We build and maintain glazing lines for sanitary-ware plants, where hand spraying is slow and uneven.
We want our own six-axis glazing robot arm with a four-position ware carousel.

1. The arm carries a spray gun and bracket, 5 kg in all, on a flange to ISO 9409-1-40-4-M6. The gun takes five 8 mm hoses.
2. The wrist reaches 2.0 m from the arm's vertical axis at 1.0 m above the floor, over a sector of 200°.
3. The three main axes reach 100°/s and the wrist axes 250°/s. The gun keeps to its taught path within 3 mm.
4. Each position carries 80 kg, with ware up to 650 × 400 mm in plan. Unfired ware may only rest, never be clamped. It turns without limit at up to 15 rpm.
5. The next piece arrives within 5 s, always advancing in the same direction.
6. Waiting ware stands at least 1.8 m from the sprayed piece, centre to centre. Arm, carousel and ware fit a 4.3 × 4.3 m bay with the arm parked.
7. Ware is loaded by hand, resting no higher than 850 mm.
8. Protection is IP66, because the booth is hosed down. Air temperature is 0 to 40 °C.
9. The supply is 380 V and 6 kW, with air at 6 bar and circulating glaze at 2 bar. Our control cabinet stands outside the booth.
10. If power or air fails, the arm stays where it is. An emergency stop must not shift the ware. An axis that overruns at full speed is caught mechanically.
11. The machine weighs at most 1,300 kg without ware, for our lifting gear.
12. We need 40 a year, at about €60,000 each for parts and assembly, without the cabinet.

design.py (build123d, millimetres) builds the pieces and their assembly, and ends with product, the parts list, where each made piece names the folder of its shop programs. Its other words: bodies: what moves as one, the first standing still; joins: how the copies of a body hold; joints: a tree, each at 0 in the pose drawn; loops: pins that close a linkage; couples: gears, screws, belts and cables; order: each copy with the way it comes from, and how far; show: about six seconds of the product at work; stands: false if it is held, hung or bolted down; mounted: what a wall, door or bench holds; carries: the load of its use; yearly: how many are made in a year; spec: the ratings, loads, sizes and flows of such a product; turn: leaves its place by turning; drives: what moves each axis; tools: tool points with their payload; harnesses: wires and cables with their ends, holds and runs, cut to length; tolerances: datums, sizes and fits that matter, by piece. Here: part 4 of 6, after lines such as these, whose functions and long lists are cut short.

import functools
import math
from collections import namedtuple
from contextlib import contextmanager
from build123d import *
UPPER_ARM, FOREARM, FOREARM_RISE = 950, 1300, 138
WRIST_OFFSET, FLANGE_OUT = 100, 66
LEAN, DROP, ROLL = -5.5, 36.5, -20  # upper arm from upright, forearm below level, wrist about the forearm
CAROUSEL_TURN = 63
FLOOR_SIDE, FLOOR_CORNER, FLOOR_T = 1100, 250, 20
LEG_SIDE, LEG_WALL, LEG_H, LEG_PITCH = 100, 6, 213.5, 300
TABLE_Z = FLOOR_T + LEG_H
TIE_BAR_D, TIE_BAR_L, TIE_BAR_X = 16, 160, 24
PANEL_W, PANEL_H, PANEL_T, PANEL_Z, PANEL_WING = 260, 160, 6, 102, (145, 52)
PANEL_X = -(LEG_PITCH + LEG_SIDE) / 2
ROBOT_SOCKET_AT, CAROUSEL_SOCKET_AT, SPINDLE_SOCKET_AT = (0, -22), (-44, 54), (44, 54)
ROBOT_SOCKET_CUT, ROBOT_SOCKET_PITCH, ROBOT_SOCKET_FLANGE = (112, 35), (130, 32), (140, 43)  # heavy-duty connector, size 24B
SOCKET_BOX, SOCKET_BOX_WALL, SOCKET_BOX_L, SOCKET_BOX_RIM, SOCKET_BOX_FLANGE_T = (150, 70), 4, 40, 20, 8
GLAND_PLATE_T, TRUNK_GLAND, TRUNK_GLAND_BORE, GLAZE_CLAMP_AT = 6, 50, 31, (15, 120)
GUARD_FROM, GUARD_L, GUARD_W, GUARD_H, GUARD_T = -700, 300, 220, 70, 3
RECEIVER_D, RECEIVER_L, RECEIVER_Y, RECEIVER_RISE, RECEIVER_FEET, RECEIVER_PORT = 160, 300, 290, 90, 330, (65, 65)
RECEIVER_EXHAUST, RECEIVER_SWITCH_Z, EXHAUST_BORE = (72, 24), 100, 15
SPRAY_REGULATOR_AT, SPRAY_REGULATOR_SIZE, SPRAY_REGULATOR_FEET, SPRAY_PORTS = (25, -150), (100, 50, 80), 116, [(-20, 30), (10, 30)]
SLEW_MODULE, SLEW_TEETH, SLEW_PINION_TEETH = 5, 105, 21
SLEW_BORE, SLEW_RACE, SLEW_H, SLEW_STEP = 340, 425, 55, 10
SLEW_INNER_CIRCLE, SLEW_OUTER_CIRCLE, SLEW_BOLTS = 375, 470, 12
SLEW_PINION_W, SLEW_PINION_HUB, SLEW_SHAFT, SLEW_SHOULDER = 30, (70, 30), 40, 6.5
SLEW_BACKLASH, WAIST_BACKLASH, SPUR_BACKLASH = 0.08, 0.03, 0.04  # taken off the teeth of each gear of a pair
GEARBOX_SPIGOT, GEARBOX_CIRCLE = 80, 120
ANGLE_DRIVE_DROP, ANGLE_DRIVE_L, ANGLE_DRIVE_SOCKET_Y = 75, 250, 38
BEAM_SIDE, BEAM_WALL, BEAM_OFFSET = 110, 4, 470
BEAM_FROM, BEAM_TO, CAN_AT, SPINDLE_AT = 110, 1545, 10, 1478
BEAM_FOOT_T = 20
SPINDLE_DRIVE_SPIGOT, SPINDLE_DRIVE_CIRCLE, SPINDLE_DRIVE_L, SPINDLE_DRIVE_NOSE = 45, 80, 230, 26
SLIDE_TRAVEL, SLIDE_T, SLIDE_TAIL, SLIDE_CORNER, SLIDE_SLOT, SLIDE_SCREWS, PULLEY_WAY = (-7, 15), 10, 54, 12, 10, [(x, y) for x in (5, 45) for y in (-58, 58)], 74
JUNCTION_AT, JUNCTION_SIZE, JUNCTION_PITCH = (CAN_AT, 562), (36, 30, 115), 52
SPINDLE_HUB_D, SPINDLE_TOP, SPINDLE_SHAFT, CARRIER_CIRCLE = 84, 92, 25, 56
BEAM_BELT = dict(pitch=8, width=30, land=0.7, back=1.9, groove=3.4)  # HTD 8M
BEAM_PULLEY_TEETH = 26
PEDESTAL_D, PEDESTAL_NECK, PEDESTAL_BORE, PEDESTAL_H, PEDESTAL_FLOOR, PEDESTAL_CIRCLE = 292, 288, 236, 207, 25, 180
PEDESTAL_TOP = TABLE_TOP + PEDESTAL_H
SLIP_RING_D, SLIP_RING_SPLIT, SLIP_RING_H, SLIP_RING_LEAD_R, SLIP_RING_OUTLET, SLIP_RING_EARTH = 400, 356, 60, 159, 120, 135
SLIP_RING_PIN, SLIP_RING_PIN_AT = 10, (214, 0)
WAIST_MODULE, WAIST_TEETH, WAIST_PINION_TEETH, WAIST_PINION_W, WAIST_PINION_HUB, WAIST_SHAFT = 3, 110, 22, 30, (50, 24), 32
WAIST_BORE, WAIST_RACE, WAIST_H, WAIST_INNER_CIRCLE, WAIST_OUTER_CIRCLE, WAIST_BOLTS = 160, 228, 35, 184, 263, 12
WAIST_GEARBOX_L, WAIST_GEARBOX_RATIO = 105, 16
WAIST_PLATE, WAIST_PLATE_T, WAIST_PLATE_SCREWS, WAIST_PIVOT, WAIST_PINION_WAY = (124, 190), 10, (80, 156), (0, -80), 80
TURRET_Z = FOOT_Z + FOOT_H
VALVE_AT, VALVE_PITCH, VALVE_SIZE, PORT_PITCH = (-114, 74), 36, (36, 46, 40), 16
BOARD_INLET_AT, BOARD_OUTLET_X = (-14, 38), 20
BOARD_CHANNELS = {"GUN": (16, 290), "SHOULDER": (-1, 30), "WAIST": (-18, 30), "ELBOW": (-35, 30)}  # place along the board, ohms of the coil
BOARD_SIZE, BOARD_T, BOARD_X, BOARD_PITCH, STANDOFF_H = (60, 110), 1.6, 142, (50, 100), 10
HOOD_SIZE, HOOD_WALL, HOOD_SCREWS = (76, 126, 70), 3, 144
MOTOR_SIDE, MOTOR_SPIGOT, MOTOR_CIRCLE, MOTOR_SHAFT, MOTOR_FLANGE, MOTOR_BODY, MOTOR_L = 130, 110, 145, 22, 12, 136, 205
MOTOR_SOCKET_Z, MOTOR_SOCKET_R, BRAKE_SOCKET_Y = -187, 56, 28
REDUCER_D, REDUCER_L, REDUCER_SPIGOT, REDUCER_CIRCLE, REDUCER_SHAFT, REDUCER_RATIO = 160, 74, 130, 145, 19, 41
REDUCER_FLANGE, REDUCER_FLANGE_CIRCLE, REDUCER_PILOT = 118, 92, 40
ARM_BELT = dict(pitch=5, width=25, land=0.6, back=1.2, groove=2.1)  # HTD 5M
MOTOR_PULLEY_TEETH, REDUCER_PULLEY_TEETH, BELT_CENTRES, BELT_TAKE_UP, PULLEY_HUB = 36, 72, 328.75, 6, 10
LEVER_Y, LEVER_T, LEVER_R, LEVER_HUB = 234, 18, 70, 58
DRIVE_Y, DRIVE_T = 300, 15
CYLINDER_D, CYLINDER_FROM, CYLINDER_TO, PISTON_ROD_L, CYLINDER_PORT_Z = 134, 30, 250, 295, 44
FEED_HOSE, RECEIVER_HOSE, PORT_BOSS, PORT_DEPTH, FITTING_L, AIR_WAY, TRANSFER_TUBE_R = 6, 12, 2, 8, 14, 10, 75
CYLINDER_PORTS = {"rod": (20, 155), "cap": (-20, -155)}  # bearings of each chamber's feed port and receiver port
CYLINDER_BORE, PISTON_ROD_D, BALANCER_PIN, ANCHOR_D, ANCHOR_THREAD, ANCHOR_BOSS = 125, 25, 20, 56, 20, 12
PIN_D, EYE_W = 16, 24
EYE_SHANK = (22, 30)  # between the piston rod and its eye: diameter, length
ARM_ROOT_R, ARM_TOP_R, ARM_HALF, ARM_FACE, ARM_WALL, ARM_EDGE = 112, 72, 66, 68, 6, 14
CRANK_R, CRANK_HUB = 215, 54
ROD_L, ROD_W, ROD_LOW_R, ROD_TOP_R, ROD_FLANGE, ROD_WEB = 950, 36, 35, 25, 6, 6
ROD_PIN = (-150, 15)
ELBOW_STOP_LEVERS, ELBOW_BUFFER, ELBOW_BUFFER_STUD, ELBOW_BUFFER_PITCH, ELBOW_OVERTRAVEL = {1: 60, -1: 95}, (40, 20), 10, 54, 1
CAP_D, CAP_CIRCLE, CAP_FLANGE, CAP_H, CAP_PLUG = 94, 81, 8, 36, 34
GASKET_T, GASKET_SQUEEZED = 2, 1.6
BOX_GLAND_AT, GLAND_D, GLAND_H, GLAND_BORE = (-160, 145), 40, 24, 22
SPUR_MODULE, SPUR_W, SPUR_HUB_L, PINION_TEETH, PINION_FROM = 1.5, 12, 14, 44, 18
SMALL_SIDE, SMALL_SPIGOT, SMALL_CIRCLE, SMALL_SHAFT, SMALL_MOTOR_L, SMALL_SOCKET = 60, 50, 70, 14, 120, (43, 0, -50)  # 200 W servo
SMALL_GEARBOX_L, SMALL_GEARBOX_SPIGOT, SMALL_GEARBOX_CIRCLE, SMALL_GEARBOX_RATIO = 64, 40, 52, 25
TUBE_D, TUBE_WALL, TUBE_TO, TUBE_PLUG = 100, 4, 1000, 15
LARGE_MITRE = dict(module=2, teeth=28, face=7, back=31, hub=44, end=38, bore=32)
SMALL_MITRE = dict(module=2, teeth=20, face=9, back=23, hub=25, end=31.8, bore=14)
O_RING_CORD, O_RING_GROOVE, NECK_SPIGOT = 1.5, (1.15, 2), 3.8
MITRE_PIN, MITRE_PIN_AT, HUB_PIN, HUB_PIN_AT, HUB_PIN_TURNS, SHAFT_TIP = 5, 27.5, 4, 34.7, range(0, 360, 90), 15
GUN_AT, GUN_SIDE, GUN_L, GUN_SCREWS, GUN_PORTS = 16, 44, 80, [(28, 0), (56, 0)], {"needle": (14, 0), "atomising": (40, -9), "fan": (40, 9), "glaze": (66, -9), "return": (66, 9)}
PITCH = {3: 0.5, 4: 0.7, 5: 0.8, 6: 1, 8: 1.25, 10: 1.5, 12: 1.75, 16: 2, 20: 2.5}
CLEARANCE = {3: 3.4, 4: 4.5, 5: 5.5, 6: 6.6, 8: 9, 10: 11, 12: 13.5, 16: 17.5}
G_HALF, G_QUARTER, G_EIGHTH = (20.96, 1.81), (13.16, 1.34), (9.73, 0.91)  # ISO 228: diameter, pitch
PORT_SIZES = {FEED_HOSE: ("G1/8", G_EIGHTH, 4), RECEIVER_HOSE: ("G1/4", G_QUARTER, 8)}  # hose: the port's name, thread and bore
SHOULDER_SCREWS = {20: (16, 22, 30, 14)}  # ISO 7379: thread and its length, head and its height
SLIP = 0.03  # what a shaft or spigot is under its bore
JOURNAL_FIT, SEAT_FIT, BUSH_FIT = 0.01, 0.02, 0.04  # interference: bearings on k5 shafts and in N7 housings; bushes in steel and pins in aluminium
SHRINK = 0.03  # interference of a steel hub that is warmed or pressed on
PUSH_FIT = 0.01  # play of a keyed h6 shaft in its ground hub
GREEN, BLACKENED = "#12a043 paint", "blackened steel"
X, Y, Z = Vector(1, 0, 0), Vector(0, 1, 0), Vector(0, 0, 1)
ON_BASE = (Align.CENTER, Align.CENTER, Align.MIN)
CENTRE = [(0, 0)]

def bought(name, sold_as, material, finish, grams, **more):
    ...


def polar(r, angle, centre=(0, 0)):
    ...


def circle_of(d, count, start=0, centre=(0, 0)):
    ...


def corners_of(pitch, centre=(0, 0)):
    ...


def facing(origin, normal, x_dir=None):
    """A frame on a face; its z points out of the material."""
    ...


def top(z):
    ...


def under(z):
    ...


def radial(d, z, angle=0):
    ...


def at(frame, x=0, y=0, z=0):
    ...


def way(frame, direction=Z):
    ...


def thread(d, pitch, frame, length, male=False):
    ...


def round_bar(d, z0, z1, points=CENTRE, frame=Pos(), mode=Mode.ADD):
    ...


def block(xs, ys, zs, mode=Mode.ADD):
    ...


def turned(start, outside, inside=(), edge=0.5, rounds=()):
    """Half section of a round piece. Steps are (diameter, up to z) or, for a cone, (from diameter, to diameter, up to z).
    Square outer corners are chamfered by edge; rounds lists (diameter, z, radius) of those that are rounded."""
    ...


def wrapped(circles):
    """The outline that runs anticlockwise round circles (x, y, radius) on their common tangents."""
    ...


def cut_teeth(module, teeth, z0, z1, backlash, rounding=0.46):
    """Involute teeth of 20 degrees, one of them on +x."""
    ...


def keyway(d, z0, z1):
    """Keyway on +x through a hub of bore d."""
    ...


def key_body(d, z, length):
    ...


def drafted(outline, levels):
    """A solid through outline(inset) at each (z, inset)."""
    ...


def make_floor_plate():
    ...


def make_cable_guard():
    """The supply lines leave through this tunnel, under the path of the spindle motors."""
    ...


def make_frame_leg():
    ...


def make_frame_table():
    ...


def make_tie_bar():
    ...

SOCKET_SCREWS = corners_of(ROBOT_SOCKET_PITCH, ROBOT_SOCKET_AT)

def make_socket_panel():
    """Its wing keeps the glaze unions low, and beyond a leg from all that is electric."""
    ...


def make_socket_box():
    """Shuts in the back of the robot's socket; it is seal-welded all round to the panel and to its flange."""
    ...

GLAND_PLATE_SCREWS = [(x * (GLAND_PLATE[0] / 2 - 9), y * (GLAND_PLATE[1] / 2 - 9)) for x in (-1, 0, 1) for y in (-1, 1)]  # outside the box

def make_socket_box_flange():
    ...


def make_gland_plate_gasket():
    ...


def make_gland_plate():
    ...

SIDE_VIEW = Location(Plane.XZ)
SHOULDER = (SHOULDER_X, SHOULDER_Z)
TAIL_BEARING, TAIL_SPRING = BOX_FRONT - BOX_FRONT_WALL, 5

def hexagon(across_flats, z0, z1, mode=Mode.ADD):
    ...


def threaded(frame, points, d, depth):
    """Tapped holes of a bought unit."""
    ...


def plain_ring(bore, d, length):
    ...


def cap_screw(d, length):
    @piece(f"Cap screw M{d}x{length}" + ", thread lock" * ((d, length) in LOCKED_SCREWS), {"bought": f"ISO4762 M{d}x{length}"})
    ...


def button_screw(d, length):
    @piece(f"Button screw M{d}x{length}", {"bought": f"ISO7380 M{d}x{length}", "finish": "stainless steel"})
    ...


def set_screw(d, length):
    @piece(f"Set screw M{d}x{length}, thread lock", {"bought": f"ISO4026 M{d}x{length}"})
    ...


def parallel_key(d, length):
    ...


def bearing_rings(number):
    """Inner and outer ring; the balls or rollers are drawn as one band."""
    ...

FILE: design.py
@functools.cache
def wrist_o_ring(bore):
    @bought(f"O-ring {bore - 3}", f"O-ring {bore - 3} x {O_RING_CORD}, nbr", "rubber", "black rubber", 0.4)
    def make_wrist_o_ring():
        with BuildPart() as ring:
            Torus((bore - O_RING_GROOVE[0]) / 2, O_RING_CORD / 2)
        return ring.part
    return make_wrist_o_ring


@bought("Tail spring", "crest-to-crest wave spring 45 x 50 with shim ends, 10 long when free, 300 N at 5", "spring steel", "steel", 9)
def make_tail_spring():
    return plain_ring(45.4, 49.6, TAIL_SPRING)  # drawn as the room it takes when fitted


EARTH_COLLAR = 5


@bought("Earth stud", "earth stud M6 with sealing coat on its thread, toothed washer and nut", "brass", "brass", 12)
def make_earth_stud():
    with BuildPart() as stud:
        round_bar(6, -6, EARTH_COLLAR + 9)
        hexagon(13, 0, EARTH_COLLAR)
        hexagon(10, EARTH_COLLAR + 1, EARTH_COLLAR + 7)
        thread(6, PITCH[6], top(0), 6, male=True)
    return stud.part


@bought("Cable gland", "split cable gland M40 x 1.5, IP66, with a slit insert for up to five lines", "PA6", "black plastic", 45)
def make_cable_gland():
    with BuildPart() as gland:  # the insert's holes are drawn as one
        round_bar(GLAND_D, -ARM_WALL, GLAND_H)
        hexagon(46, 0, 6)
        revolve(turned(-ARM_WALL, [(GLAND_D - 4, GLAND_BORE, 2), (GLAND_BORE, GLAND_H - 6), (GLAND_BORE, GLAND_D - 6, GLAND_H)], edge=0), Axis.Z, mode=Mode.SUBTRACT)
        thread(GLAND_D, 1.5, top(0), ARM_WALL, male=True)
    return gland.part


@bought("Trunk gland", "cable gland M50 x 1.5, IP68, with a sealing insert that has a hole for each of its 14 lines", "brass", "nickel", 210)
def make_trunk_gland():
    with BuildPart() as gland:  # the insert's holes are drawn as one
        round_bar(TRUNK_GLAND, -GLAND_PLATE_T - 3, GLAND_H + 6)
        hexagon(57, 0, 6)
        Hole(TRUNK_GLAND_BORE / 2)
        thread(TRUNK_GLAND, 1.5, top(0), GLAND_PLATE_T + 3, male=True)
    return gland.part


@functools.cache
def shoulder_screw(d):
    (size, length, head, height), shoulder = SHOULDER_SCREWS[d], EYE_W + 1

    @bought(f"Shoulder screw {d}x{shoulder}, thread lock", f"hardened shoulder screw ISO 7379 {d} x {shoulder}, M{size}", "steel 12.9", BLACKENED, round(d ** 3 / 48))
    def make_shoulder_screw():
        with BuildPart() as screw:
            revolve(turned(-length, [(size, 0), (d, shoulder), (head, shoulder + height)], edge=0), Axis.Z)
            hexagon(d / 2, shoulder + height / 2, shoulder + height, Mode.SUBTRACT)
            thread(size, PITCH[size], top(0), length, male=True)
        return screw.part
    return make_shoulder_screw


@functools.cache
def spring_pin(d, length):
    @bought(f"Spring pin {d}x{length}", f"spring pin ISO 8752 {d} x {length}", "spring steel", BLACKENED, round(d * d * length / 250, 1))
    def make_spring_pin():
        return plain_ring(0.6 * d, d, length)  # drawn closed, as it sits
    return make_spring_pin


@bought("Elbow buffer", "polyurethane buffer 40 x 20, 90 Shore A, on a steel plate, stud M8 x 10, 35 J at 7 mm and 10 kN", "polyurethane rubber", "black rubber", 50)
def make_elbow_buffer():
    with BuildPart() as buffer:  # plate and cushion are drawn as one
        revolve(turned(-ELBOW_BUFFER_STUD, [(8, 0), ELBOW_BUFFER], rounds=[(*ELBOW_BUFFER, 2)], edge=0), Axis.Z)
        thread(8, PITCH[8], top(0), ELBOW_BUFFER_STUD, male=True)
    return buffer.part


@bought("Board standoff", "hexagon standoff M3 x 10, male-female", "brass", "brass", 2)
def make_board_standoff():
    with BuildPart() as standoff:
        hexagon(5.5, 0, STANDOFF_H)
        round_bar(3, -6, 0)
        thread(3, PITCH[3], top(0), 6, male=True)
        threaded(top(STANDOFF_H), CENTRE, 3, 7)
    return standoff.part


@bought("Beam plug", "ribbed square tube plug 110 x 110", "LDPE", "#12a043 plastic", 60)
def make_beam_plug():
    with BuildPart() as plug:  # its ribs are drawn pressed flat
        for inset, z0, z1, mode in ((0, 0, 5, Mode.ADD), (BEAM_WALL - 0.05, -18, 0, Mode.ADD), (BEAM_WALL + 2.5, -18, 0, Mode.SUBTRACT)):
            with BuildSketch(Plane.XY.offset(z0)):
                RectangleRounded(BEAM_SIDE - 2 * inset, BEAM_SIDE - 2 * inset, 2 * BEAM_WALL - inset)
            extrude(amount=z1 - z0, mode=mode)
    return plug.part


@bought("Cap plug", "hole plug 34", "LDPE", "black plastic", 5)
def make_cap_plug():
    with BuildPart() as plug:
        revolve(turned(-9, [(CAP_PLUG - 1, CAP_PLUG + 1, -6.2), (CAP_PLUG, 0), (CAP_PLUG + 8, CAP_PLUG, 3)], [(CAP_PLUG - 4, 0), (0, 3)], 0), Axis.Z)
    return plug.part


CLAMP_REACH, CLAMP_RISE = 20, 16


@functools.cache
def cable_clamp(bore):
    @bought(f"Cable clamp {bore}", f"hinged cable clamp {bore} mm, one screw M5", "PA6", "black plastic", 9)
    def make_cable_clamp():
        """The screw is at the origin; the cable runs along y."""
        with BuildPart() as clamp:
            with BuildSketch(Plane.XZ):
                add(wrapped([(CLAMP_REACH - 5, 1, 1), (CLAMP_REACH + 5, 1, 1), (CLAMP_REACH, CLAMP_RISE, bore / 2 + 3)]))
                with Locations((-7, 0)):
                    Rectangle(CLAMP_REACH + 7, 4, align=Align.MIN)
                with Locations((CLAMP_REACH, CLAMP_RISE)):
                    Circle(bore / 2, mode=Mode.SUBTRACT)
            extrude(amount=7, both=True)
            Hole(CLEARANCE[5] / 2)
        return clamp.part
    return make_cable_clamp


HOSE_BUNDLE, BAND_REACH = 21, 72


@bought("Hose band", "band clamp 100 mm with hose clip", "stainless steel 304", GREEN, 60, flexible=True)
def make_hose_band():
    with BuildPart() as band:  # drawn without its buckle
        with BuildSketch():
            Circle(TUBE_D / 2 + 0.8)
            add(wrapped([(TUBE_D / 2 - 6, 0, 5), (BAND_REACH, 0, HOSE_BUNDLE / 2 + 3)]))
            Circle(TUBE_D / 2, mode=Mode.SUBTRACT)
            with Locations((BAND_REACH, 0)):
                Circle(HOSE_BUNDLE / 2, mode=Mode.SUBTRACT)
        extrude(amount=7, both=True)
    return band.part


# ======== Bought units
SLEWING_RING = "sealed ball slewing ring bearing 340 x 535 x 55, outer gear module 5, 105 ground teeth, tilting moment 25 kN m"
WAIST_BEARING = "sealed bolted crossed roller bearing 160 x 336 x 35, outer gear module 3, 110 ground teeth, static 173 kN, greased for life"


def raceway(d, middle, end, play=0):
    return [(d + 20 * play, middle - 7), (d + 20 * play, d + 14 + play, middle), (d + 14 + play, d + 20 * play, middle + 7), (d + 20 * play, end)]


@bought("Slewing ring inner ring", SLEWING_RING, "bearing steel", "steel", 17500)
def make_slewing_inner_ring():
    height = SLEW_H - SLEW_STEP
    with BuildPart() as ring:
        revolve(turned(0, raceway(SLEW_RACE, SLEW_H / 2, height), [(SLEW_BORE, height)]), Axis.Z)
        with Locations([(*p, height) for p in circle_of(SLEW_INNER_CIRCLE, SLEW_BOLTS, 15)]):
            CounterBoreHole(CLEARANCE[12] / 2, 10, 13)
    return ring.part


@bought("Slewing ring gear ring", SLEWING_RING, "bearing steel", "steel", 24500)
def make_slewing_gear_ring():
    with BuildPart() as ring:
        revolve(turned(SLEW_STEP, [(SLEW_MODULE * (SLEW_TEETH + 2), SLEW_H)], raceway(SLEW_RACE, SLEW_H / 2, SLEW_H, 0.01)), Axis.Z)
        cut_teeth(SLEW_MODULE, SLEW_TEETH, SLEW_STEP, SLEW_H, SLEW_BACKLASH, 0)
        threaded(top(SLEW_H), circle_of(SLEW_OUTER_CIRCLE, SLEW_BOLTS, 15), 12, 25)
    return ring.part


@bought("Waist bearing inner ring", WAIST_BEARING, "bearing steel", "ground steel", 4850)
def make_waist_inner_ring():
    with BuildPart() as ring:
        revolve(turned(2, raceway(WAIST_RACE, 16, WAIST_H), [(WAIST_BORE, WAIST_H)]), Axis.Z)
        threaded(top(WAIST_H), circle_of(WAIST_INNER_CIRCLE, WAIST_BOLTS), 10, WAIST_H - 2)
    return ring.part


@bought("Waist bearing gear ring", WAIST_BEARING, "bearing steel", "ground steel", 9900)
def make_waist_gear_ring():
    with BuildPart() as ring:
        revolve(turned(-3, [(PEDESTAL_NECK + 20, 0), (WAIST_MODULE * (WAIST_TEETH + 2), WAIST_PINION_W)],
                       [(PEDESTAL_NECK + 0.1, 0), *raceway(WAIST_RACE, 16, WAIST_PINION_W, 0.01)]), Axis.Z)
        cut_teeth(WAIST_MODULE, WAIST_TEETH, 0, WAIST_PINION_W, WAIST_BACKLASH, 0)
        with Locations([(*p, WAIST_PINION_W) for p in circle_of(WAIST_OUTER_CIRCLE, WAIST_BOLTS)]):
            CounterBoreHole(CLEARANCE[10] / 2, 9, 11)
    return ring.part


def keyed_shaft(start, steps, key, tapped_end=False):
    with BuildPart() as shaft:
        revolve(turned(start, steps), Axis.Z)
        add(key_body(*key))
        if tapped_end:
            threaded(top(steps[-1][1]), CENTRE, 10, 22)
    return shaft.part


def servo_section(side, corner):
    with BuildSketch(mode=Mode.PRIVATE) as section:
        Rectangle(side, side)
        chamfer(section.vertices(), corner)
    return section.sketch


MAIN_MOTOR = "AC servo motor 130 flange, 1 kW, 2000 rpm, 4.8 N m, IP67, with PTC thermal protector, multi-turn absolute encoder and 24 V spring brake 12 N m"


@bought("Main motor", MAIN_MOTOR, "aluminium", "black paint", 6200)
def make_main_motor():
    with BuildPart() as motor:
        extrude(servo_section(MOTOR_SIDE, 6), -MOTOR_FLANGE)
        extrude(servo_section(MOTOR_SIDE, 44), -MOTOR_BODY)
        round_bar(MOTOR_SPIGOT, 0, 4)
        revolve(turned(-MOTOR_L, [(82, 92, 5 - MOTOR_L), (92, -MOTOR_BODY)], edge=0), Axis.Z)  # brake and encoder
        round_bar(24, 0, MOTOR_SOCKET_R, frame=radial(0, MOTOR_SOCKET_Z))
        round_bar(12, 0, MOTOR_SOCKET_R - 8, [(BRAKE_SOCKET_Y, 0)], radial(0, MOTOR_SOCKET_Z))
        revolve(turned(-MOTOR_BODY + 10, [(71, -20), (25.06, 4)], edge=0), Axis.Z, mode=Mode.SUBTRACT)
        round_bar(CLEARANCE[8], -MOTOR_FLANGE, 0, circle_of(MOTOR_CIRCLE, 4, 45), mode=Mode.SUBTRACT)
    return motor.part


@bought("Main motor rotor", MAIN_MOTOR, "steel", "steel", 2100)
def make_main_motor_rotor():
    return keyed_shaft(-MOTOR_BODY + 10.1, [(70, -20.1), (25, 5), (MOTOR_SHAFT, 55)], (MOTOR_SHAFT, 35, 36))


def input_hub(bore, outside, length):
    """A gearbox's keyed input, which takes the motor's shaft; its mouth is at z = 0."""
    with BuildPart() as hub:
        revolve(turned(0, [(outside, length)], [(bore, length - 2), (0, length)]), Axis.Z)
        keyway(bore, 0, length - 2)
    return hub.part


def planetary_case(d, length, spigot, circle, thread_d, motor_side, motor_spigot, motor_circle, hub, shaft, flange=0):
    with BuildPart() as case:
        round_bar(d, -length, 0)
        if flange:
            extrude(servo_section(flange, flange / 10), -3 * thread_d)
        round_bar(spigot - SLIP, 0, 4)
        extrude(top(-length) * servo_section(motor_side, motor_side / 20), 0.3 * length)
        revolve(turned(-length, [(motor_spigot + SLIP, 5 - length), (hub + 0.06, -10), (shaft + 0.06, 4)], edge=0), Axis.Z, mode=Mode.SUBTRACT)
        threaded(top(0), circle_of(circle, 4, 45), thread_d, 2.2 * thread_d)
        threaded(under(-length), circle_of(motor_circle, 4, 45), thread_d, 2.4 * thread_d)
    return case.part


WAIST_GEARBOX = "low-backlash planetary gearbox size 120, 16:1, 260 N m, 3 arcmin, keyed clamp hub"


@bought("Waist gearbox", WAIST_GEARBOX, "steel", "steel", 5200)
def make_waist_gearbox():
    return planetary_case(118, WAIST_GEARBOX_L, GEARBOX_SPIGOT, GEARBOX_CIRCLE, 8, MOTOR_SIDE, MOTOR_SPIGOT, MOTOR_CIRCLE, 50, 40, 120)


@bought("Waist gearbox input", WAIST_GEARBOX, "steel", "steel", 600)
def make_waist_gearbox_input():
    return input_hub(MOTOR_SHAFT, 50, 52.9)


@bought("Waist gearbox output", WAIST_GEARBOX, "steel", "steel", 1400)
def make_waist_gearbox_output():
    end, seat = TURRET_Z + WAIST_PLATE_T - PEDESTAL_TOP, WAIST_PINION_W + WAIST_PINION_HUB[1]
    return keyed_shaft(59 - WAIST_GEARBOX_L, [(50, -10.1), (40, end - seat), (WAIST_SHAFT + SHRINK, end - 0.5)], (WAIST_SHAFT, end - seat / 2, 50), True)


ARM_REDUCER = "sealed cycloidal reducer 160 x 74, 41:1, 412 N m rated, 1029 N m peak, 1 arcmin, through-bolted output flange, with input shaft"
REDUCER_FACE = LEVER_Y + LEVER_T - DRIVE_Y
REDUCER_BACK = REDUCER_FACE + REDUCER_L


@bought("Arm reducer", ARM_REDUCER, "steel", "grey paint", 3400)
def make_arm_reducer():
    with BuildPart() as case:
        revolve(turned(REDUCER_FACE + 4, [(REDUCER_D, 0), (REDUCER_SPIGOT, REDUCER_BACK - 4)], raceway(REDUCER_FLANGE, -22, REDUCER_BACK - 4, 0.01)), Axis.Z)
        threaded(top(0), circle_of(REDUCER_CIRCLE, 12, 15), 8, 16)
    return case.part


@bought("Arm reducer output", ARM_REDUCER, "steel", "steel", 5200)
def make_arm_reducer_output():
    with BuildPart() as carrier:
        revolve(turned(REDUCER_FACE, raceway(REDUCER_FLANGE, -22, REDUCER_BACK), [(REDUCER_PILOT, REDUCER_FACE + 7), (0, -30), (40.06, 10), (25.06, REDUCER_BACK)]), Axis.Z)
        with Locations([(*p, REDUCER_BACK) for p in circle_of(REDUCER_FLANGE_CIRCLE, 8, 22.5)]):
            CounterBoreHole(CLEARANCE[10] / 2, 9, 12)
    return carrier.part


@bought("Arm reducer input", ARM_REDUCER, "steel", "steel", 600)
def make_arm_reducer_input():
    return keyed_shaft(-29.9, [(40, 9.9), (25, REDUCER_BACK + 2), (REDUCER_SHAFT, REDUCER_BACK + 32)], (REDUCER_SHAFT, REDUCER_BACK + 17, 25))


WRIST_MOTOR = "AC servo motor 60 flange, 200 W, 3000 rpm, 0.64 N m, IP65, with multi-turn absolute encoder and 24 V spring brake 0.7 N m"
WRIST_GEARBOX = "low-backlash planetary gearbox size 60, 25:1, 40 N m, keyed clamp hub"


@bought("Wrist motor", WRIST_MOTOR, "aluminium", "black paint", 1100)
def make_wrist_motor():
    with BuildPart() as motor:
        extrude(servo_section(SMALL_SIDE, 3), -7)
        extrude(servo_section(SMALL_SIDE, 19), 24 - SMALL_MOTOR_L)
        round_bar(SMALL_SPIGOT, 0, 3)
        round_bar(52, -SMALL_MOTOR_L, -10)  # encoder
        x, _, z = SMALL_SOCKET
        block((SMALL_SIDE / 2 - 1, x), (-8, 8), (z + 10, z + 28))
        round_bar(19, z, z + 30, [(x, 0)])  # angled socket
        revolve(turned(-58, [(31, -10), (15.06, 3)], edge=0), Axis.Z, mode=Mode.SUBTRACT)
        round_bar(CLEARANCE[5], -7, 0, circle_of(SMALL_CIRCLE, 4, 45), mode=Mode.SUBTRACT)
    return motor.part


@bought("Wrist motor rotor", WRIST_MOTOR, "steel", "steel", 250)
def make_wrist_motor_rotor():
    return keyed_shaft(-57.9, [(30, -10.1), (15, 4), (SMALL_SHAFT, 30)], (SMALL_SHAFT, 19, 20))


@bought("Wrist gearbox", WRIST_GEARBOX, "steel", "steel", 700)
def make_wrist_gearbox():
    return planetary_case(SMALL_SIDE - 0.5, SMALL_GEARBOX_L, SMALL_GEARBOX_SPIGOT, SMALL_GEARBOX_CIRCLE, 5, SMALL_SIDE, SMALL_SPIGOT, SMALL_CIRCLE, 30, 17)


@bought("Wrist gearbox input", WRIST_GEARBOX, "steel", "steel", 110)
def make_wrist_gearbox_input():
    return input_hub(SMALL_SHAFT, 30, 27.9)


@bought("Wrist gearbox output", WRIST_GEARBOX, "steel", "steel", 190)
def make_wrist_gearbox_output():
    seat = SPUR_HUB_L + SPUR_W
    return keyed_shaft(34 - SMALL_GEARBOX_L, [(30, -10.1), (17, PINION_FROM), (SMALL_SHAFT + SEAT_FIT, PINION_FROM + seat)], (SMALL_SHAFT, PINION_FROM + seat / 2, 22))


CAROUSEL_DRIVE = "right-angle servo gear motor 1 kW, 2000 rpm, 60:1, 240 N m rated, 480 N m peak, with PTC thermal protector, multi-turn absolute encoder and 24 V spring brake 6 N m"


@bought("Carousel gear motor", CAROUSEL_DRIVE, "cast iron", "black paint", 17000)
def make_carousel_gear_motor():
    along = facing((0, 0, -ANGLE_DRIVE_DROP), -X)
    with BuildPart() as drive:
        extrude(servo_section(MOTOR_SIDE, 12), -2 * ANGLE_DRIVE_DROP + 8)
        round_bar(GEARBOX_SPIGOT - SLIP, 0, 5)
        extrude(along * servo_section(MOTOR_SIDE - 4, 30), ANGLE_DRIVE_L - 50)
        round_bar(104, 0, ANGLE_DRIVE_L - 8, frame=along)
        round_bar(24, 0, ANGLE_DRIVE_L, [(ANGLE_DRIVE_SOCKET_Y, 0)], along)
        revolve(turned(-110, [(80.06, -15), (50.06, 5)], edge=0), Axis.Z, mode=Mode.SUBTRACT)
        threaded(top(0), circle_of(GEARBOX_CIRCLE, 4, 45), 10, 20)
    return drive.part


@bought("Carousel gear motor shaft", CAROUSEL_DRIVE, "steel", "steel", 3500)
def make_carousel_gear_motor_shaft():
    seat = SLEW_PINION_W + SLEW_PINION_HUB[1]
    return keyed_shaft(-109.9, [(80, -15.1), (50, SLEW_SHOULDER), (SLEW_SHAFT - PUSH_FIT, SLEW_SHOULDER + seat - 0.5)], (SLEW_SHAFT, SLEW_SHOULDER + seat / 2, 56), True)


SPINDLE_DRIVE = "planetary servo gear motor 48 V, 200 W, 100:1, 60 N m, IP67, with built-in drive (CANopen, two-channel safe torque off) and multi-turn absolute encoder"
SPINDLE_SOCKET = (40, 16 - SPINDLE_DRIVE_L)  # radius, z


@bought("Spindle gear motor", SPINDLE_DRIVE, "steel", "black paint", 3900)
def make_spindle_gear_motor():
    with BuildPart() as drive:
        round_bar(96, -110, 0)
        round_bar(SPINDLE_DRIVE_SPIGOT, 0, SPINDLE_DRIVE_NOSE)
        extrude(servo_section(SMALL_SIDE, 8), -SPINDLE_DRIVE_L)
        round_bar(16, 0, SPINDLE_SOCKET[0], frame=radial(0, SPINDLE_SOCKET[1], 90))
        revolve(turned(-60, [(56.06, -10), (30.06, SPINDLE_DRIVE_NOSE)], edge=0), Axis.Z, mode=Mode.SUBTRACT)
        threaded(top(0), circle_of(SPINDLE_DRIVE_CIRCLE, 4, 45), 8, 18)
    return drive.part


@bought("Spindle gear motor shaft", SPINDLE_DRIVE, "steel", "steel", 1100)
def make_spindle_gear_motor_shaft():
    middle = SLIDE_T + BEAM_FOOT_T + BEAM_SIDE / 2
    return keyed_shaft(-59.9, [(56, -10.1), (30, middle - 17.5), (SPINDLE_SHAFT, middle + 28)], (SPINDLE_SHAFT, middle + 4, 36))


def pitch_radius(belt, teeth):
    return teeth * belt["pitch"] / math.tau


@functools.cache
def pulley(pitch, teeth, bore, hub=True):
    belt = {b["pitch"]: b for b in (ARM_BELT, BEAM_BELT)}[pitch]
    tip, half = pitch_radius(belt, teeth) - belt["land"], belt["width"] / 2 + 1

    @bought(f"Pulley {pitch}M {teeth} teeth", f"timing pulley HTD {pitch}M, {teeth} teeth, {belt['width']} mm belt, {'bore' if hub else 'taper clamp bush'} {bore}, keyway",
            "aluminium", "aluminium", round(tip * tip * half / 55))
    def make_pulley():
        """The belt runs at z = 0, the hub is above it."""
        with BuildPart() as wheel:
            with BuildSketch():
                Circle(tip)
                with PolarLocations(tip, teeth):
                    SlotOverall(2 * belt["groove"], 0.62 * pitch, mode=Mode.SUBTRACT)
            extrude(amount=half, both=True)
            round_bar(2 * tip + 6, -half - 1.5, -half)
            round_bar(2 * tip + 6, half, half + 1.5)
            if hub:
                round_bar(bore + 20, half, half + 1.5 + PULLEY_HUB)
                threaded(radial(bore + 20, half + 1.5 + PULLEY_HUB / 2, 90), CENTRE, 6, 11)
            Hole(bore / 2)
            keyway(bore, -half - 2, half + 2 + PULLEY_HUB)
        return wheel.part
    return make_pulley


def timing_belt(belt, teeth, centres):
    """Drawn without its teeth."""
    with BuildPart() as loop:
        with BuildSketch():
            for out, mode in ((belt["back"], Mode.ADD), (-belt["land"], Mode.SUBTRACT)):
                add(wrapped([(x, 0, pitch_radius(belt, n) + out) for x, n in zip((0, centres), teeth)]), mode=mode)
        extrude(amount=belt["width"] / 2, both=True)
    return loop.part


@bought("Arm belt", "timing belt HTD 5M, 25 wide, endless, 930 long, 186 teeth", "rubber", "black rubber", 80, flexible=True)
def make_arm_belt():
    return timing_belt(ARM_BELT, (REDUCER_PULLEY_TEETH, MOTOR_PULLEY_TEETH), BELT_CENTRES)


@bought("Beam belt", "polyurethane timing belt HTD 8M, steel cords, 30 wide, endless, 3144 long, 393 teeth", "rubber", "black rubber", 600, flexible=True)
def make_beam_belt():
    return timing_belt(BEAM_BELT, (BEAM_PULLEY_TEETH, BEAM_PULLEY_TEETH), SPINDLE_AT - CAN_AT)


def mitre_blank(module, teeth, face, back, hub, end, bore):
    """A mitre gear with its apex at the origin and a tooth on +x."""
    cone, side = module * teeth / math.sqrt(2), math.sqrt(0.5)
    spot = lambda height, across=0, share=1: Vector((cone + height) * side, across, (cone - height) * side) * share
    toe, root = 1 - face / cone, -1.25 * module
    section = [(bore / 2, 0, spot(root, 0, toe).Z + 0.3), spot(root - 0.5, 0, toe), spot(module, 0, toe), spot(module), spot(cone - back / side), (hub / 2, 0, back), (hub / 2, 0, end), (bore / 2, 0, end)]
    revolve(Face(Wire.make_polygon(section)), Axis.Z)
    involute = lambda r: math.tan(a := math.acos(min(cone * math.cos(math.radians(20)) / r, 1))) - a

    def flank(height):
        """A point of the gap's flank, from the involute on the back cone."""
        half = (math.pi * module / 2 + SPUR_BACKLASH) / (2 * cone) + involute(cone + height) - involute(cone)
        point = spot(height).rotate(Axis.Z, math.degrees(half / side))
        return point * (cone * cone / point.dot(spot(0)))
    gap = [flank(share * module) for share in (-1.25, -0.8, -0.4, 0, 0.5, 1.1)]
    gap += [Vector(p.X, -p.Y, p.Z) for p in gap[::-1]]
    cutter = Solid.make_loft([Wire.make_polygon([p * share for p in gap]) for share in (toe - 0.05, 1.05)], ruled=True)
    add([Rot(0, 0, 360 * (k + 0.5) / teeth) * cutter for k in range(teeth)], mode=Mode.SUBTRACT)


@bought("Large mitre gear", "case-hardened lapped mitre bevel gear, module 2, 28 teeth, bore 32", "case-hardening steel 16MnCr5", BLACKENED, 110)
def make_large_mitre_gear():
    with BuildPart() as gear:
        mitre_blank(**LARGE_MITRE)
        for turn in HUB_PIN_TURNS:
            round_bar(HUB_PIN, 0, 25, frame=radial(0, HUB_PIN_AT, turn), mode=Mode.SUBTRACT)
    return gear.part


@bought("Small mitre gear", "case-hardened lapped mitre bevel gear, module 2, 20 teeth, bore 14", "case-hardening steel 16MnCr5", BLACKENED, 65)
def make_small_mitre_gear():
    with BuildPart() as gear:
        mitre_blank(**SMALL_MITRE)
        round_bar(MITRE_PIN, -20, 20, frame=radial(0, MITRE_PIN_AT), mode=Mode.SUBTRACT)
    return gear.part


SLIP_RING = "split through-bore slip ring with clamp hub, bore 288, seven ways and earth, 48 V, 20 A, IP66"


@bought("Slip ring stator", SLIP_RING, "aluminium", GREEN, 5000)
def make_slip_ring_stator():
    with BuildPart() as stator:  # its two halves come off sideways; they are drawn as one
        revolve(turned(0, raceway(SLIP_RING_SPLIT, SLIP_RING_H / 2, SLIP_RING_H), [(PEDESTAL_NECK, SLIP_RING_H)]), Axis.Z)
        round_bar(18, -10, 0, [(0, -SLIP_RING_LEAD_R)])
    return stator.part


@bought("Slip ring rotor", SLIP_RING, "aluminium", GREEN, 4500)
def make_slip_ring_rotor():
    """Runs on the stator, clear of the deck; a pin in its fork takes it round."""
    reach = SLIP_RING_PIN_AT[0]
    with BuildPart() as rotor:
        revolve(turned(2, [(SLIP_RING_D, SLIP_RING_H)], raceway(SLIP_RING_SPLIT, SLIP_RING_H / 2, SLIP_RING_H, 0.01), rounds=[(SLIP_RING_D, SLIP_RING_H, 16)]), Axis.Z)
        block((SLIP_RING_D / 2 - 3, reach + 12), (-14, 14), (6, 14))
        block((reach - SLIP_RING_PIN, reach + 12), (-SLIP_RING_PIN / 2 - 0.1, SLIP_RING_PIN / 2 + 0.1), (6, 14), Mode.SUBTRACT)
        for k in range(4):
            round_bar(16, -2, 14, frame=radial(SLIP_RING_D, 26, SLIP_RING_OUTLET + 90 * k))
        round_bar(10, -2, 14, frame=radial(SLIP_RING_D, 26, SLIP_RING_EARTH))
    return rotor.part


JUNCTION_SOCKETS = [(-1, 16), (1, JUNCTION_SIZE[2] - 16)]  # side, height


@bought("Junction box", "junction box IP66 with two M12 sockets", "aluminium", "light grey paint", 180)
def make_junction_box():
    length, width, height = JUNCTION_SIZE
    with BuildPart() as box:
        Box(length, width, height, align=ON_BASE)
        fillet(box.edges().filter_by(lambda e: e.center().Z > 0), 6)
        Box(JUNCTION_PITCH + 14, 16, 4, align=ON_BASE)
        round_bar(CLEARANCE[5], 0, 4, circle_of(JUNCTION_PITCH, 2), mode=Mode.SUBTRACT)
        for side, z in JUNCTION_SOCKETS:
            round_bar(14, 0, 2, frame=facing((side * length / 2, 0, z), X * side))
    return box.part


@bought("Board hood", "two-part enclosure hood 76 x 126 x 70, IP66, with foam gasket and five split grommets", "PC", "light grey plastic", 140)
def make_board_hood():
    length, width, height = HOOD_SIZE
    with BuildPart() as hood:  # its halves close round the cables; halves and grommets are drawn as one
        Box(length, width, height, align=ON_BASE)
        fillet(hood.edges().filter_by(lambda e: e.center().Z > 0), HOOD_WALL)
        Box(20, HOOD_SCREWS + 14, 4, align=ON_BASE)
        Box(length - 2 * HOOD_WALL, width - 2 * HOOD_WALL, height - HOOD_WALL, align=ON_BASE, mode=Mode.SUBTRACT)
        round_bar(CLEARANCE[5], 0, 4, circle_of(HOOD_SCREWS, 2, 90), mode=Mode.SUBTRACT)
        round_bar(8, 0, height, [BOARD_INLET_AT], mode=Mode.SUBTRACT)
        round_bar(6.5, 0, height, [(BOARD_OUTLET_X, y) for y, _ in BOARD_CHANNELS.values()], mode=Mode.SUBTRACT)
    return hood.part


SOCKET_DEPTH, INSERT_SEAT, INSERT_L, INSERT_PITCH = 16, 8, 96, (104, 27)


@bought("Robot socket", "heavy-duty bulkhead housing size 24B with flange gasket, IP66", "aluminium", "grey paint", 200)
def make_robot_socket():
    length, width = ROBOT_SOCKET_CUT
    with BuildPart() as socket:
        Box(*ROBOT_SOCKET_FLANGE, 4, align=ON_BASE)
        Box(length + 8, ROBOT_SOCKET_FLANGE[1], 28, align=ON_BASE)
        block((-length / 2, length / 2), (-width / 2, width / 2), (INSERT_SEAT, 28), Mode.SUBTRACT)
        Box(INSERT_L + 1, width, 28, mode=Mode.SUBTRACT)
        round_bar(CLEARANCE[4], 0, 4, corners_of(ROBOT_SOCKET_PITCH), mode=Mode.SUBTRACT)
        threaded(top(INSERT_SEAT), corners_of(INSERT_PITCH), 3, INSERT_SEAT)
    return socket.part


@bought("Socket insert", "modular crimp insert size 24B with screened signal modules, 72 pins, 16 A, 500 V", "PC", "light grey plastic", 180)
def make_socket_insert():
    with BuildPart() as insert:
        with BuildSketch(Plane.XY.offset(INSERT_SEAT)):
            RectangleRounded(*[side - 1 for side in ROBOT_SOCKET_CUT], 2)
        extrude(amount=2)
        block((-INSERT_L / 2, INSERT_L / 2), (1 - ROBOT_SOCKET_CUT[1] / 2, ROBOT_SOCKET_CUT[1] / 2 - 1), (-SOCKET_DEPTH, INSERT_SEAT + 14))
        round_bar(CLEARANCE[3], INSERT_SEAT, INSERT_SEAT + 2, corners_of(INSERT_PITCH), mode=Mode.SUBTRACT)
    return insert.part


def bulkhead(d, mouth):
    with BuildPart() as fitting:
        revolve(turned(-SOCKET_DEPTH, [(d - 3, -PANEL_T), (d, 0), (d - 2, 24)], [(0, 10), (mouth, 24)], 0), Axis.Z)
        hexagon(d + 5, 0, 6)
        thread(d, 1.5, top(0), PANEL_T, male=True)
    return fitting.part


@bought("Drive socket", "M23 feed-through socket, thread M25 x 1.5, 630 V, IP67", "brass", "nickel", 110)
def make_drive_socket():
    return bulkhead(25, 19)


@bought("Air inlet", "bulkhead push-in fitting for 8 mm hose, M16 x 1.5", "brass", "nickel", 35)
def make_air_inlet():
    return bulkhead(16, 8)


@bought("Spray air inlet", "bulkhead push-in fitting for 10 mm hose, M16 x 1.5", "brass", "nickel", 35)
def make_spray_air_inlet():
    return bulkhead(16, 10)


@bought("Glaze inlet", "bulkhead compression fitting for 8 mm hose, M16 x 1.5", "stainless steel", "stainless steel", 40)
def make_glaze_inlet():
    return bulkhead(16, 8)


EXHAUST_PORT, SWITCH_PORT, SWITCH_L = facing((0, *RECEIVER_EXHAUST), Y, -X), facing((0, -RECEIVER_D / 2 - 14, RECEIVER_SWITCH_Z), -Y), 40


@bought("Air receiver", "air receiver 5 litres, 11 bar, with feet, safety valve 8 bar, sockets G1/2 and G1/4 and a fitting for 12 mm hose", "steel", GREEN, 3200)
def make_air_receiver():
    """It lies along x, with its port toward -y or, turned round, toward +y."""
    half = RECEIVER_L / 2
    with BuildPart() as receiver:
        block((-RECEIVER_FEET / 2 - 14, RECEIVER_FEET / 2 + 14), (-30, 30), (0, 4))
        for side in (-1, 1):
            block((side * half / 2 - 2, side * half / 2 + 2), (-30, 30), (0, RECEIVER_RISE / 2))
            round_bar(22, 0, RECEIVER_D / 2 + 14, frame=facing((side * RECEIVER_PORT[0], 0, RECEIVER_PORT[1]), -Y))  # the spare port is plugged
        round_bar(18, RECEIVER_RISE, RECEIVER_RISE + RECEIVER_D / 2 + 36)  # safety valve
        sockets = (EXHAUST_PORT, G_HALF, EXHAUST_BORE, RECEIVER_EXHAUST[0]), (SWITCH_PORT, G_QUARTER, 6, 20)
        for port, (d, _), _, length in sockets:
            round_bar(d + 8, -length, 0, frame=port)
        for wall, mode in ((0, Mode.ADD), (2, Mode.SUBTRACT)):
            shell = turned(wall - half, [(RECEIVER_D - 2 * wall, half - wall)], rounds=[(RECEIVER_D - 2 * wall, z, 45 - wall) for z in (wall - half, half - wall)])
            add(facing((0, 0, RECEIVER_RISE), X) * Solid.revolve(shell, 360, Axis.Z), mode=mode)
        for port, (d, pitch), bore, length in sockets:
            round_bar(bore, -length, 0, frame=port, mode=Mode.SUBTRACT)
            round_bar(d, -13, 0, frame=port, mode=Mode.SUBTRACT)
            thread(d, pitch, port, 13)
        round_bar(CLEARANCE[8], 0, 4, circle_of(RECEIVER_FEET, 2), mode=Mode.SUBTRACT)
    return receiver.part


@bought("Exhaust valve", "hand ball valve G1/2, bore 15, lever can be padlocked open or shut, with silencer", "brass", "nickel", 260)
def make_exhaust_valve():
    """Lets a balancer's air and its condensate out. The lever stands across the pipe: shut."""
    with BuildPart() as valve:  # body, ball, lever and silencer are drawn as one
        revolve(turned(-10, [(G_HALF[0], 12), (32, 38), (24, 76)]), Axis.Z)
        for z in (0, 38):
            hexagon(26, z, z + 12)
        round_bar(12, 0, 30, frame=facing((0, 0, 25), Y))
        block((-10, 90), (30, 33), (16, 34))
        round_bar(7, 30, 33, [(24, 0)], facing((0, 0, 25), Y), Mode.SUBTRACT)  # for the padlock
        for z0, z1 in ((-10, 16), (34, 73)):
            round_bar(EXHAUST_BORE, z0, z1, mode=Mode.SUBTRACT)
        round_bar(10, -13, 13, frame=radial(0, 63, 90), mode=Mode.SUBTRACT)
        thread(*G_HALF, top(0), 10, male=True)
    return valve.part


@bought("Pressure switch", "pressure switch G1/4, 1 to 10 bar, opens on falling pressure, 24 V, plug M8, IP67", "brass", "nickel", 70)
def make_pressure_switch():
    with BuildPart() as switch:
        revolve(turned(-10, [(G_QUARTER[0], 0), (22, SWITCH_L - 6), (10, SWITCH_L)]), Axis.Z)
        hexagon(24, 0, 10)
        thread(*G_QUARTER, top(0), 10, male=True)
    return switch.part


SPRAY_OUTLETS = [facing((x, SPRAY_REGULATOR_SIZE[1] / 2 + 8, z), Y) for x, z in SPRAY_PORTS]
SPRAY_INLET, SPRAY_SOCKET = (facing((-SPRAY_REGULATOR_SIZE[0] / 2 - 2, 14, z), -X) for z in (60, 25))


@bought("Spray air regulator", "twin proportional pressure regulator for atomising and fan air, 0 to 6 bar, 1000 l/min, 24 V, 0 to 10 V, IP66", "aluminium", "aluminium", 750)
def make_spray_air_regulator():
    with BuildPart() as regulator:
        Box(*SPRAY_REGULATOR_SIZE, align=ON_BASE)
        Box(SPRAY_REGULATOR_FEET + 14, 16, 4, align=ON_BASE)
        for port in (*SPRAY_OUTLETS, SPRAY_INLET, SPRAY_SOCKET):
            round_bar(16, -10, 0, frame=port)
        round_bar(CLEARANCE[5], 0, 4, circle_of(SPRAY_REGULATOR_FEET, 2), mode=Mode.SUBTRACT)
    return regulator.part


REGULATOR_DEPTH, GAUGE_DEPTH = 34, 20


@bought("Balancer regulator", "relieving panel pressure regulator 0.5 to 7 bar with a check valve in its inlet, rear ports, neck M30 x 1.5", "PA6", "black plastic", 120)
def make_balancer_regulator():
    with BuildPart() as regulator:
        revolve(turned(-REGULATOR_DEPTH, [(30, 0), (40, 6), (26, 12), (36, 33, 44), (24, 22, 46)], edge=1), Axis.Z)
        thread(30, 1.5, top(0), 14, male=True)
        round_bar(5, 16, 44, circle_of(36.5, 12, 15), mode=Mode.SUBTRACT)
    return regulator.part


@bought("Pressure gauge", "panel pressure gauge 40 mm, 0 to 10 bar, back entry, neck M30 x 1.5", "PA6", "black plastic", 70)
def make_pressure_gauge():
    with BuildPart() as gauge:
        revolve(turned(-GAUGE_DEPTH, [(30, 0), (42, 20), (44, 26)], [(0, 24), (36, 26)], 1), Axis.Z)
        thread(30, 1.5, top(0), 14, male=True)
    return gauge.part


@bought("Panel nut", "panel nut M30 x 1.5", "brass", "nickel", 14)
def make_panel_nut():
    with BuildPart() as nut:
        hexagon(36, 0, 5)
        Hole(15)
        thread(30, 1.5, top(5), 5)
    return nut.part


@bought("Gun valve", "3/2 solenoid pilot valve 24 V 2 W, IP66, on an air manifold with two more outlets", "aluminium", "aluminium", 210)
def make_gun_valve():
    with BuildPart() as valve:
        Box(*VALVE_SIZE, align=ON_BASE)
        round_bar(11, 0, VALVE_SIZE[2] + 8, corners_of((PORT_PITCH, PORT_PITCH)))
        round_bar(CLEARANCE[5], 0, VALVE_SIZE[2], circle_of(VALVE_PITCH, 2, 90), mode=Mode.SUBTRACT)
    return valve.part


CYLINDER = "low-friction air cylinder 125 x 150 with eyes at both ends and, in its rear cap, ports G1/4 and G1/8 for each chamber; 7363 N at 6 bar"

def cylinder_ports(chamber):
    return [radial(CYLINDER_D + 2 * PORT_BOSS, CYLINDER_PORT_Z, turn) for turn in CYLINDER_PORTS[chamber]]


def cylinder_eye(z):
    across = facing((0, 0, z), Y)
    round_bar(42, -EYE_W / 2, EYE_W / 2, frame=across)
    round_bar(BALANCER_PIN + 0.05, -EYE_W, EYE_W, frame=across, mode=Mode.SUBTRACT)


@bought("Balancer cylinder", CYLINDER, "aluminium", "anodised aluminium", 4900)
def make_balancer_cylinder():
    with BuildPart() as cylinder:
        revolve(turned(CYLINDER_FROM, [(CYLINDER_D, CYLINDER_FROM + 28), (CYLINDER_D - 2, CYLINDER_TO - 28), (CYLINDER_D, CYLINDER_TO)],
                       [(0, CYLINDER_FROM + 22), (CYLINDER_BORE, CYLINDER_TO - 22), (PISTON_ROD_D + 0.06, CYLINDER_TO)], 1), Axis.Z)
        block((-15, 15), (-EYE_W / 2, EYE_W / 2), (0, CYLINDER_FROM))
        cylinder_eye(0)
        ends, tube, inlet_r = (CYLINDER_PORT_Z, CYLINDER_FROM + CYLINDER_TO - CYLINDER_PORT_Z), [(TRANSFER_TUBE_R, 0)], CYLINDER_BORE / 2 - AIR_WAY
        round_bar(AIR_WAY + 4, *ends, tube)  # leads the rod side's air to the front cap
        for z in ends:
            block((CYLINDER_BORE / 2 + 1, TRANSFER_TUBE_R + 8), (-8, 8), (z - 8, z + 8))
        for chamber in CYLINDER_PORTS:
            for port, turn, (_, (d, pitch), bore) in zip(cylinder_ports(chamber), CYLINDER_PORTS[chamber], PORT_SIZES.values()):
                round_bar(d + 8, -PORT_BOSS - 3, 0, frame=port)
                round_bar(d, -PORT_DEPTH, 0, frame=port, mode=Mode.SUBTRACT)
                thread(d, pitch, port, PORT_DEPTH)
                round_bar(bore, inlet_r if chamber == "cap" else 0, CYLINDER_D / 2, frame=radial(0, CYLINDER_PORT_Z, turn), mode=Mode.SUBTRACT)
                if chamber == "cap":
                    round_bar(bore + 1, CYLINDER_PORT_Z - 6, CYLINDER_FROM + 23, [polar(inlet_r, turn)], mode=Mode.SUBTRACT)
        round_bar(AIR_WAY + 1, ends[0] - 6, ends[1] + 6, tube, mode=Mode.SUBTRACT)
        for z, r, z0 in ((ends[0], 0, ends[0] - 6), (ends[1], inlet_r, CYLINDER_TO - 23)):
            round_bar(AIR_WAY, r, TRANSFER_TUBE_R, frame=radial(0, z), mode=Mode.SUBTRACT)
            round_bar(AIR_WAY + 1, z0, z + 6, [(r, 0)], mode=Mode.SUBTRACT)
    return cylinder.part


def port_screw(hose_d, length, open_way=True):
    """What is screwed into a cylinder's port for that hose."""
    _, (d, pitch), bore = PORT_SIZES[hose_d]
    with BuildPart() as screw:
        round_bar(d, 1 - PORT_DEPTH, 0)
        hexagon(hose_d + 7, 0, length)
        if open_way:
            Hole(bore / 2)
        thread(d, pitch, top(0), PORT_DEPTH - 1, male=True)
    return screw.part


@functools.cache
def hose_fitting(hose_d):
    @bought(f"Hose fitting {hose_d}", f"push-in fitting {PORT_SIZES[hose_d][0]} with sealing ring, for {hose_d} mm hose", "brass", "nickel", 2 * hose_d)
    def make_hose_fitting():
        return port_screw(hose_d, FITTING_L)
    return make_hose_fitting


@bought("Cylinder breather", "breather G1/4 with sintered filter", "brass", "brass", 12)
def make_cylinder_breather():
    return port_screw(RECEIVER_HOSE, 8)  # drawn without its filter


@bought("Port plug", "blanking screw G1/8 with sealing ring", "brass", "nickel", 7)
def make_port_plug():
    return port_screw(FEED_HOSE, 4, False)


@bought("Balancer piston rod", CYLINDER, "chromed steel C45", "chrome", 2100)
def make_balancer_piston_rod():
    with BuildPart() as rod:
        revolve(turned(-PISTON_ROD_L, [(CYLINDER_BORE - 0.06, 22 - PISTON_ROD_L), (PISTON_ROD_D, -EYE_SHANK[1]), (EYE_SHANK[0], 0)], edge=0), Axis.Z)
        cylinder_eye(0)
    return rod.part


# ======== Gun and ware
@bought("Spray gun", "automatic glaze spray gun with carbide nozzle; ports for needle, atomising and fan air, glaze and return", "stainless steel", "stainless steel", 750)
def make_spray_gun():
    """Its mounting face is z = 0, and it sprays along +x."""
    with BuildPart() as gun:
        block((0, GUN_L), (-GUN_SIDE / 2, GUN_SIDE / 2), (-GUN_SIDE, 0))
        chamfer(gun.edges().filter_by(Axis.X), 5)
        barrel = turned(-14, [(20, -6), (12, 0), (30, GUN_L), (38, GUN_L + 12), (28, 16, GUN_L + 20), (6, GUN_L + 24)], [(0, GUN_L), (2, GUN_L + 24)])
        add(facing((0, 0, -GUN_SIDE / 2), X) * Solid.revolve(barrel, 360, Axis.Z))
        for side in (-1, 1):  # fan air horns
            block((GUN_L + 12, GUN_L + 28), sorted((side * 10, side * 16)), (-GUN_SIDE / 2 - 4, -GUN_SIDE / 2 + 4))
        round_bar(14, -GUN_SIDE - 14, -GUN_SIDE, GUN_PORTS.values())
        threaded(top(0), GUN_SCREWS, 6, 13)
    return gun.part


def basin_shell(depth, width, height, apron):
    """A box-shaped rim and apron over a bowl that stands on its waste."""
    with BuildPart(mode=Mode.PRIVATE) as basin:
        bowl = lambda inset: wrapped([(x * (depth / 2 - 70), y * (width / 2 - 70), 70 - inset) for x, y in ((-1, -1), (1, -1), (1, 1), (-1, 1))])
        block((-depth / 2, depth / 2), (-width / 2, width / 2), (height - apron, height))
        fillet(basin.edges(), 8)
        add(drafted(bowl, [(0, 40), (height - apron + 10, 22)]))
        add(drafted(bowl, [(16, 62), (40, 42), (height, 24)]), mode=Mode.SUBTRACT)
    return basin.part


@bought("Small basin", "unfired ceramic hand basin 400 x 280", "ceramic", "#e9c9cf ceramic", 7000, prop=True)
def make_small_basin():
    with BuildPart() as basin:
        add(basin_shell(280, 400, 170, 120))
        with BuildSketch(Plane.XY.offset(100)):  # tap ledge
            with Locations((100, -20)):
                RectangleRounded(70, 150, 28)
        extrude(amount=80)
        round_bar(26, -20, 1, frame=facing((65, -20, 155), -X), mode=Mode.SUBTRACT)
    return basin.part


@bought("Large basin", "unfired ceramic wash basin 650 x 400", "ceramic", "#e9c9cf ceramic", 14000, prop=True)
def make_large_basin():
    back = facing((-200, 0, 0), -X, -Y)
    with BuildPart() as basin:
        add(basin_shell(400, 650, 180, 135))
        with BuildSketch(Plane(back)):  # arch for the pipes
            with Locations((0, 70)):
                Trapezoid(520, 70, 45)
        extrude(amount=-20, mode=Mode.SUBTRACT)
        round_bar(16, -14, 1, [(side * y, z) for y, z in ((285, 155), (220, 138), (135, 138)) for side in (-1, 1)], back, Mode.SUBTRACT)
    return basin.part


# ======== Assembly helpers
PLACES, BODIES, JOINS, JOINTS, COUPLES, LOOPS, DRIVES, ORDER = {}, {"base": []}, [], [], [], [], [], []
BENCHES = [ORDER]


def place(make, body, *frames):
    """Adds copies of a piece to a body and gives their names."""
    places = PLACES.setdefault(make.piece, [])
    names = [f"{make.piece}-{len(places) + k + 1}" for k in range(len(frames))]
    places += frames
    BODIES.setdefault(body, []).extend(names)
    return names


def step(names, direction, travel):
    BENCHES[-1].append({"put": names, **({"from": list(direction), "travel": travel} if BENCHES[-1] else {})})


def fit(make, body, frame, direction=Z, travel=100, **joins):
    """One copy comes in from a direction of its own frame; joins are given as kind=[copies]."""
    name, = place(make, body, frame)
    step([name], way(frame, direction), travel)
    JOINS.extend([name, other, kind] for kind, others in joins.items() for other in others)
    return name


def fit_unit(parts, frame, direction=Z, travel=100):
    """The parts (make, body, place in the unit) of one bought unit come in together."""
    names = [place(make, body, frame * (own[0] if own else Pos()))[0] for make, body, *own in parts]
    step(names, way(frame, direction), travel)
    return names


@contextmanager
def bench(name):
    """What is fitted inside this block is built aside, as a group."""
    BENCHES.append([])
    yield
    ORDER.append({"group": name, "steps": BENCHES.pop()})


def screws(make, body, frame, points=CENTRE, travel=70):
    names = place(make, body, *[frame * Pos(*p) for p in points])
    step(names, way(frame), travel)
    return names


def set_screws(d, length, body, frame, shaft, z, turns):
    for turn in turns:
        screws(set_screw(d, length), body, frame * radial(shaft + 2 * length, z, turn), travel=length + 14)


def bearing(number, frame, direction, shaft, housing, travel=60):
    """Shaft and housing are (body, copy); a copy that comes later is None, and is joined when it comes."""
    rings = fit_unit(zip(bearing_rings(number), (shaft[0], housing[0])), frame, direction, travel)
    JOINS.extend([ring, seat[1], "press"] for ring, seat in zip(rings, (shaft, housing)) if seat[1])
    return rings


def key(seat, body, frame, shaft):
    d, z, length = seat
    fit(parallel_key(d, length), body, frame * top(z), X, 12, press=[shaft])  # tapped into a tight seat, drawn without interference


def hinge(name, on, moves, frame, span=None):
    JOINTS.append({"name": name, "type": "hinge", "on": on, "moves": moves, "at": at(frame), "axis": way(frame), **({"range": list(span)} if span else {})})


def couple(follows, drive, follower, driver, **how):
    COUPLES.append({"follows": follows, "drive": drive, "between": [follower, driver], **how})


def meshing(teeth, turn, other_teeth, bearing_to_other):
    """The turn of a spur gear that meshes with one that stands at turn."""
    return bearing_to_other + 180 + 180 / other_teeth + (bearing_to_other - turn) * teeth / other_teeth


def fit_pulley(belt, teeth, bore, body, frame, direction):
    name = fit(pulley(belt["pitch"], teeth, bore), body, frame, direction, 90)
    set_screws(6, 10, body, frame, bore, belt["width"] / 2 + 2.5 + PULLEY_HUB / 2, [90])
    return name


def fit_belt(make, body, frame):
    names = place(make, body, frame)
    BENCHES[-1].append({"put": names, "in_place": "threaded"})  # the pulleys are laid in the slack, endless belt as they go on
    return names[0]


def fit_clamp(bore, body, frame, screw_length):
    """A cable clamp with its screw; gives the hold for the harness."""
    name = fit(cable_clamp(bore), body, frame, Z, 40)
    screws(button_screw(5, screw_length), body, frame * top(4), travel=30)
    return {"by": name, "at": at(frame, CLAMP_REACH, 0, CLAMP_RISE), "along": way(frame, Y)}


def fit_gland(body, frame, make=make_cable_gland):
    """Gives the hold for the harness."""
    name, = screws(make, body, frame)
    return {"by": name, "at": at(frame, z=GLAND_H / 2 - 2), "along": way(frame)}


# ======== Frames of the links, as posed
CAROUSEL = Rot(0, 0, CAROUSEL_TURN)
ELBOW = polar(UPPER_ARM, 90 - LEAN, SHOULDER)
ARM = SIDE_VIEW * Pos(*SHOULDER) * Rot(0, 0, -LEAN)
FORK = SIDE_VIEW * Pos(*ELBOW) * Rot(0, 0, -DROP)
FORE = Pos(ELBOW[0], 0, ELBOW[1]) * Rot(0, DROP, 0)
TUBE = FORE * facing((0, 0, FOREARM_RISE), X)
ROLLED = TUBE * Rot(0, 0, ROLL)
AXIS_5 = ROLLED * facing((0, 0, FOREARM), -Y, Z)
AXIS_4 = AXIS_5 * facing((0, 0, 0), -X, Z)
AXIS_6 = AXIS_5 * facing((0, 0, WRIST_OFFSET), X, Z)
UPPER_PIN = (SIDE_VIEW.inverse() * FORK * Pos(*ROD_PIN)).position
PIN_REACH = UPPER_PIN - Vector(SHOULDER)
CRANK_TURN = math.degrees(math.atan2(PIN_REACH.Y, PIN_REACH.X) + math.acos((CRANK_R ** 2 + PIN_REACH.length ** 2 - ROD_L ** 2) / (2 * CRANK_R * PIN_REACH.length)))
LOWER_PIN = Vector(polar(CRANK_R, CRANK_TURN, SHOULDER))

# ======== Floor frame, carousel drive and pedestal
PANEL = facing((PANEL_X, 0, PANEL_Z), -X, -Y)
floor_plate = fit(make_floor_plate, "base", Pos())
legs = [fit(make_frame_leg, "base", Pos(*p, FLOOR_T), weld=[floor_plate]) for p in corners_of((LEG_PITCH, LEG_PITCH))]
tie_bar = fit(make_tie_bar, "base", Pos(TIE_BAR_X, 0, FLOOR_T), weld=[floor_plate])
fit(make_frame_table, "base", top(TABLE_Z), weld=legs)
SOCKET, SOCKET_BACK = (PANEL * Pos(*ROBOT_SOCKET_AT) * face for face in (top(PANEL_T), under(0)))
with bench("socket panel"):
    socket_panel = fit(make_socket_panel, "base", PANEL)
    socket_box = fit(make_socket_box, "base", SOCKET_BACK, weld=[socket_panel])
    fit(make_socket_box_flange, "base", SOCKET_BACK * top(SOCKET_BOX_L), weld=[socket_box])
step(["@socket panel"], way(PANEL), 100)
JOINS.extend([socket_panel, leg, "weld"] for leg in legs[:2])
fit(make_cable_guard, "base", facing((GUARD_FROM, -GUARD_W / 2, FLOOR_T), Y, Z), X, weld=[floor_plate])
robot_socket = fit(make_robot_socket, "base", SOCKET)
screws(cap_screw(4, 12), "base", PANEL * top(PANEL_T + 4), SOCKET_SCREWS)
socket_insert = fit(make_socket_insert, "base", SOCKET)  # its crimped contacts are pushed in from behind, with the gland plate drawn back
screws(cap_screw(3, 8), "base", SOCKET * top(INSERT_SEAT + 2), corners_of(INSERT_PITCH))
seat = SOCKET_BACK * top(SOCKET_BOX_L + SOCKET_BOX_FLANGE_T)
fit(make_gland_plate_gasket, "base", seat, travel=60)
fit(make_gland_plate, "base", seat * top(GASKET_SQUEEZED), travel=60)
seat *= top(GASKET_SQUEEZED + GLAND_PLATE_T)
screws(cap_screw(5, 16), "base", seat, GLAND_PLATE_SCREWS, 120)
trunk_gland = fit_gland("base", seat, make_trunk_gland)
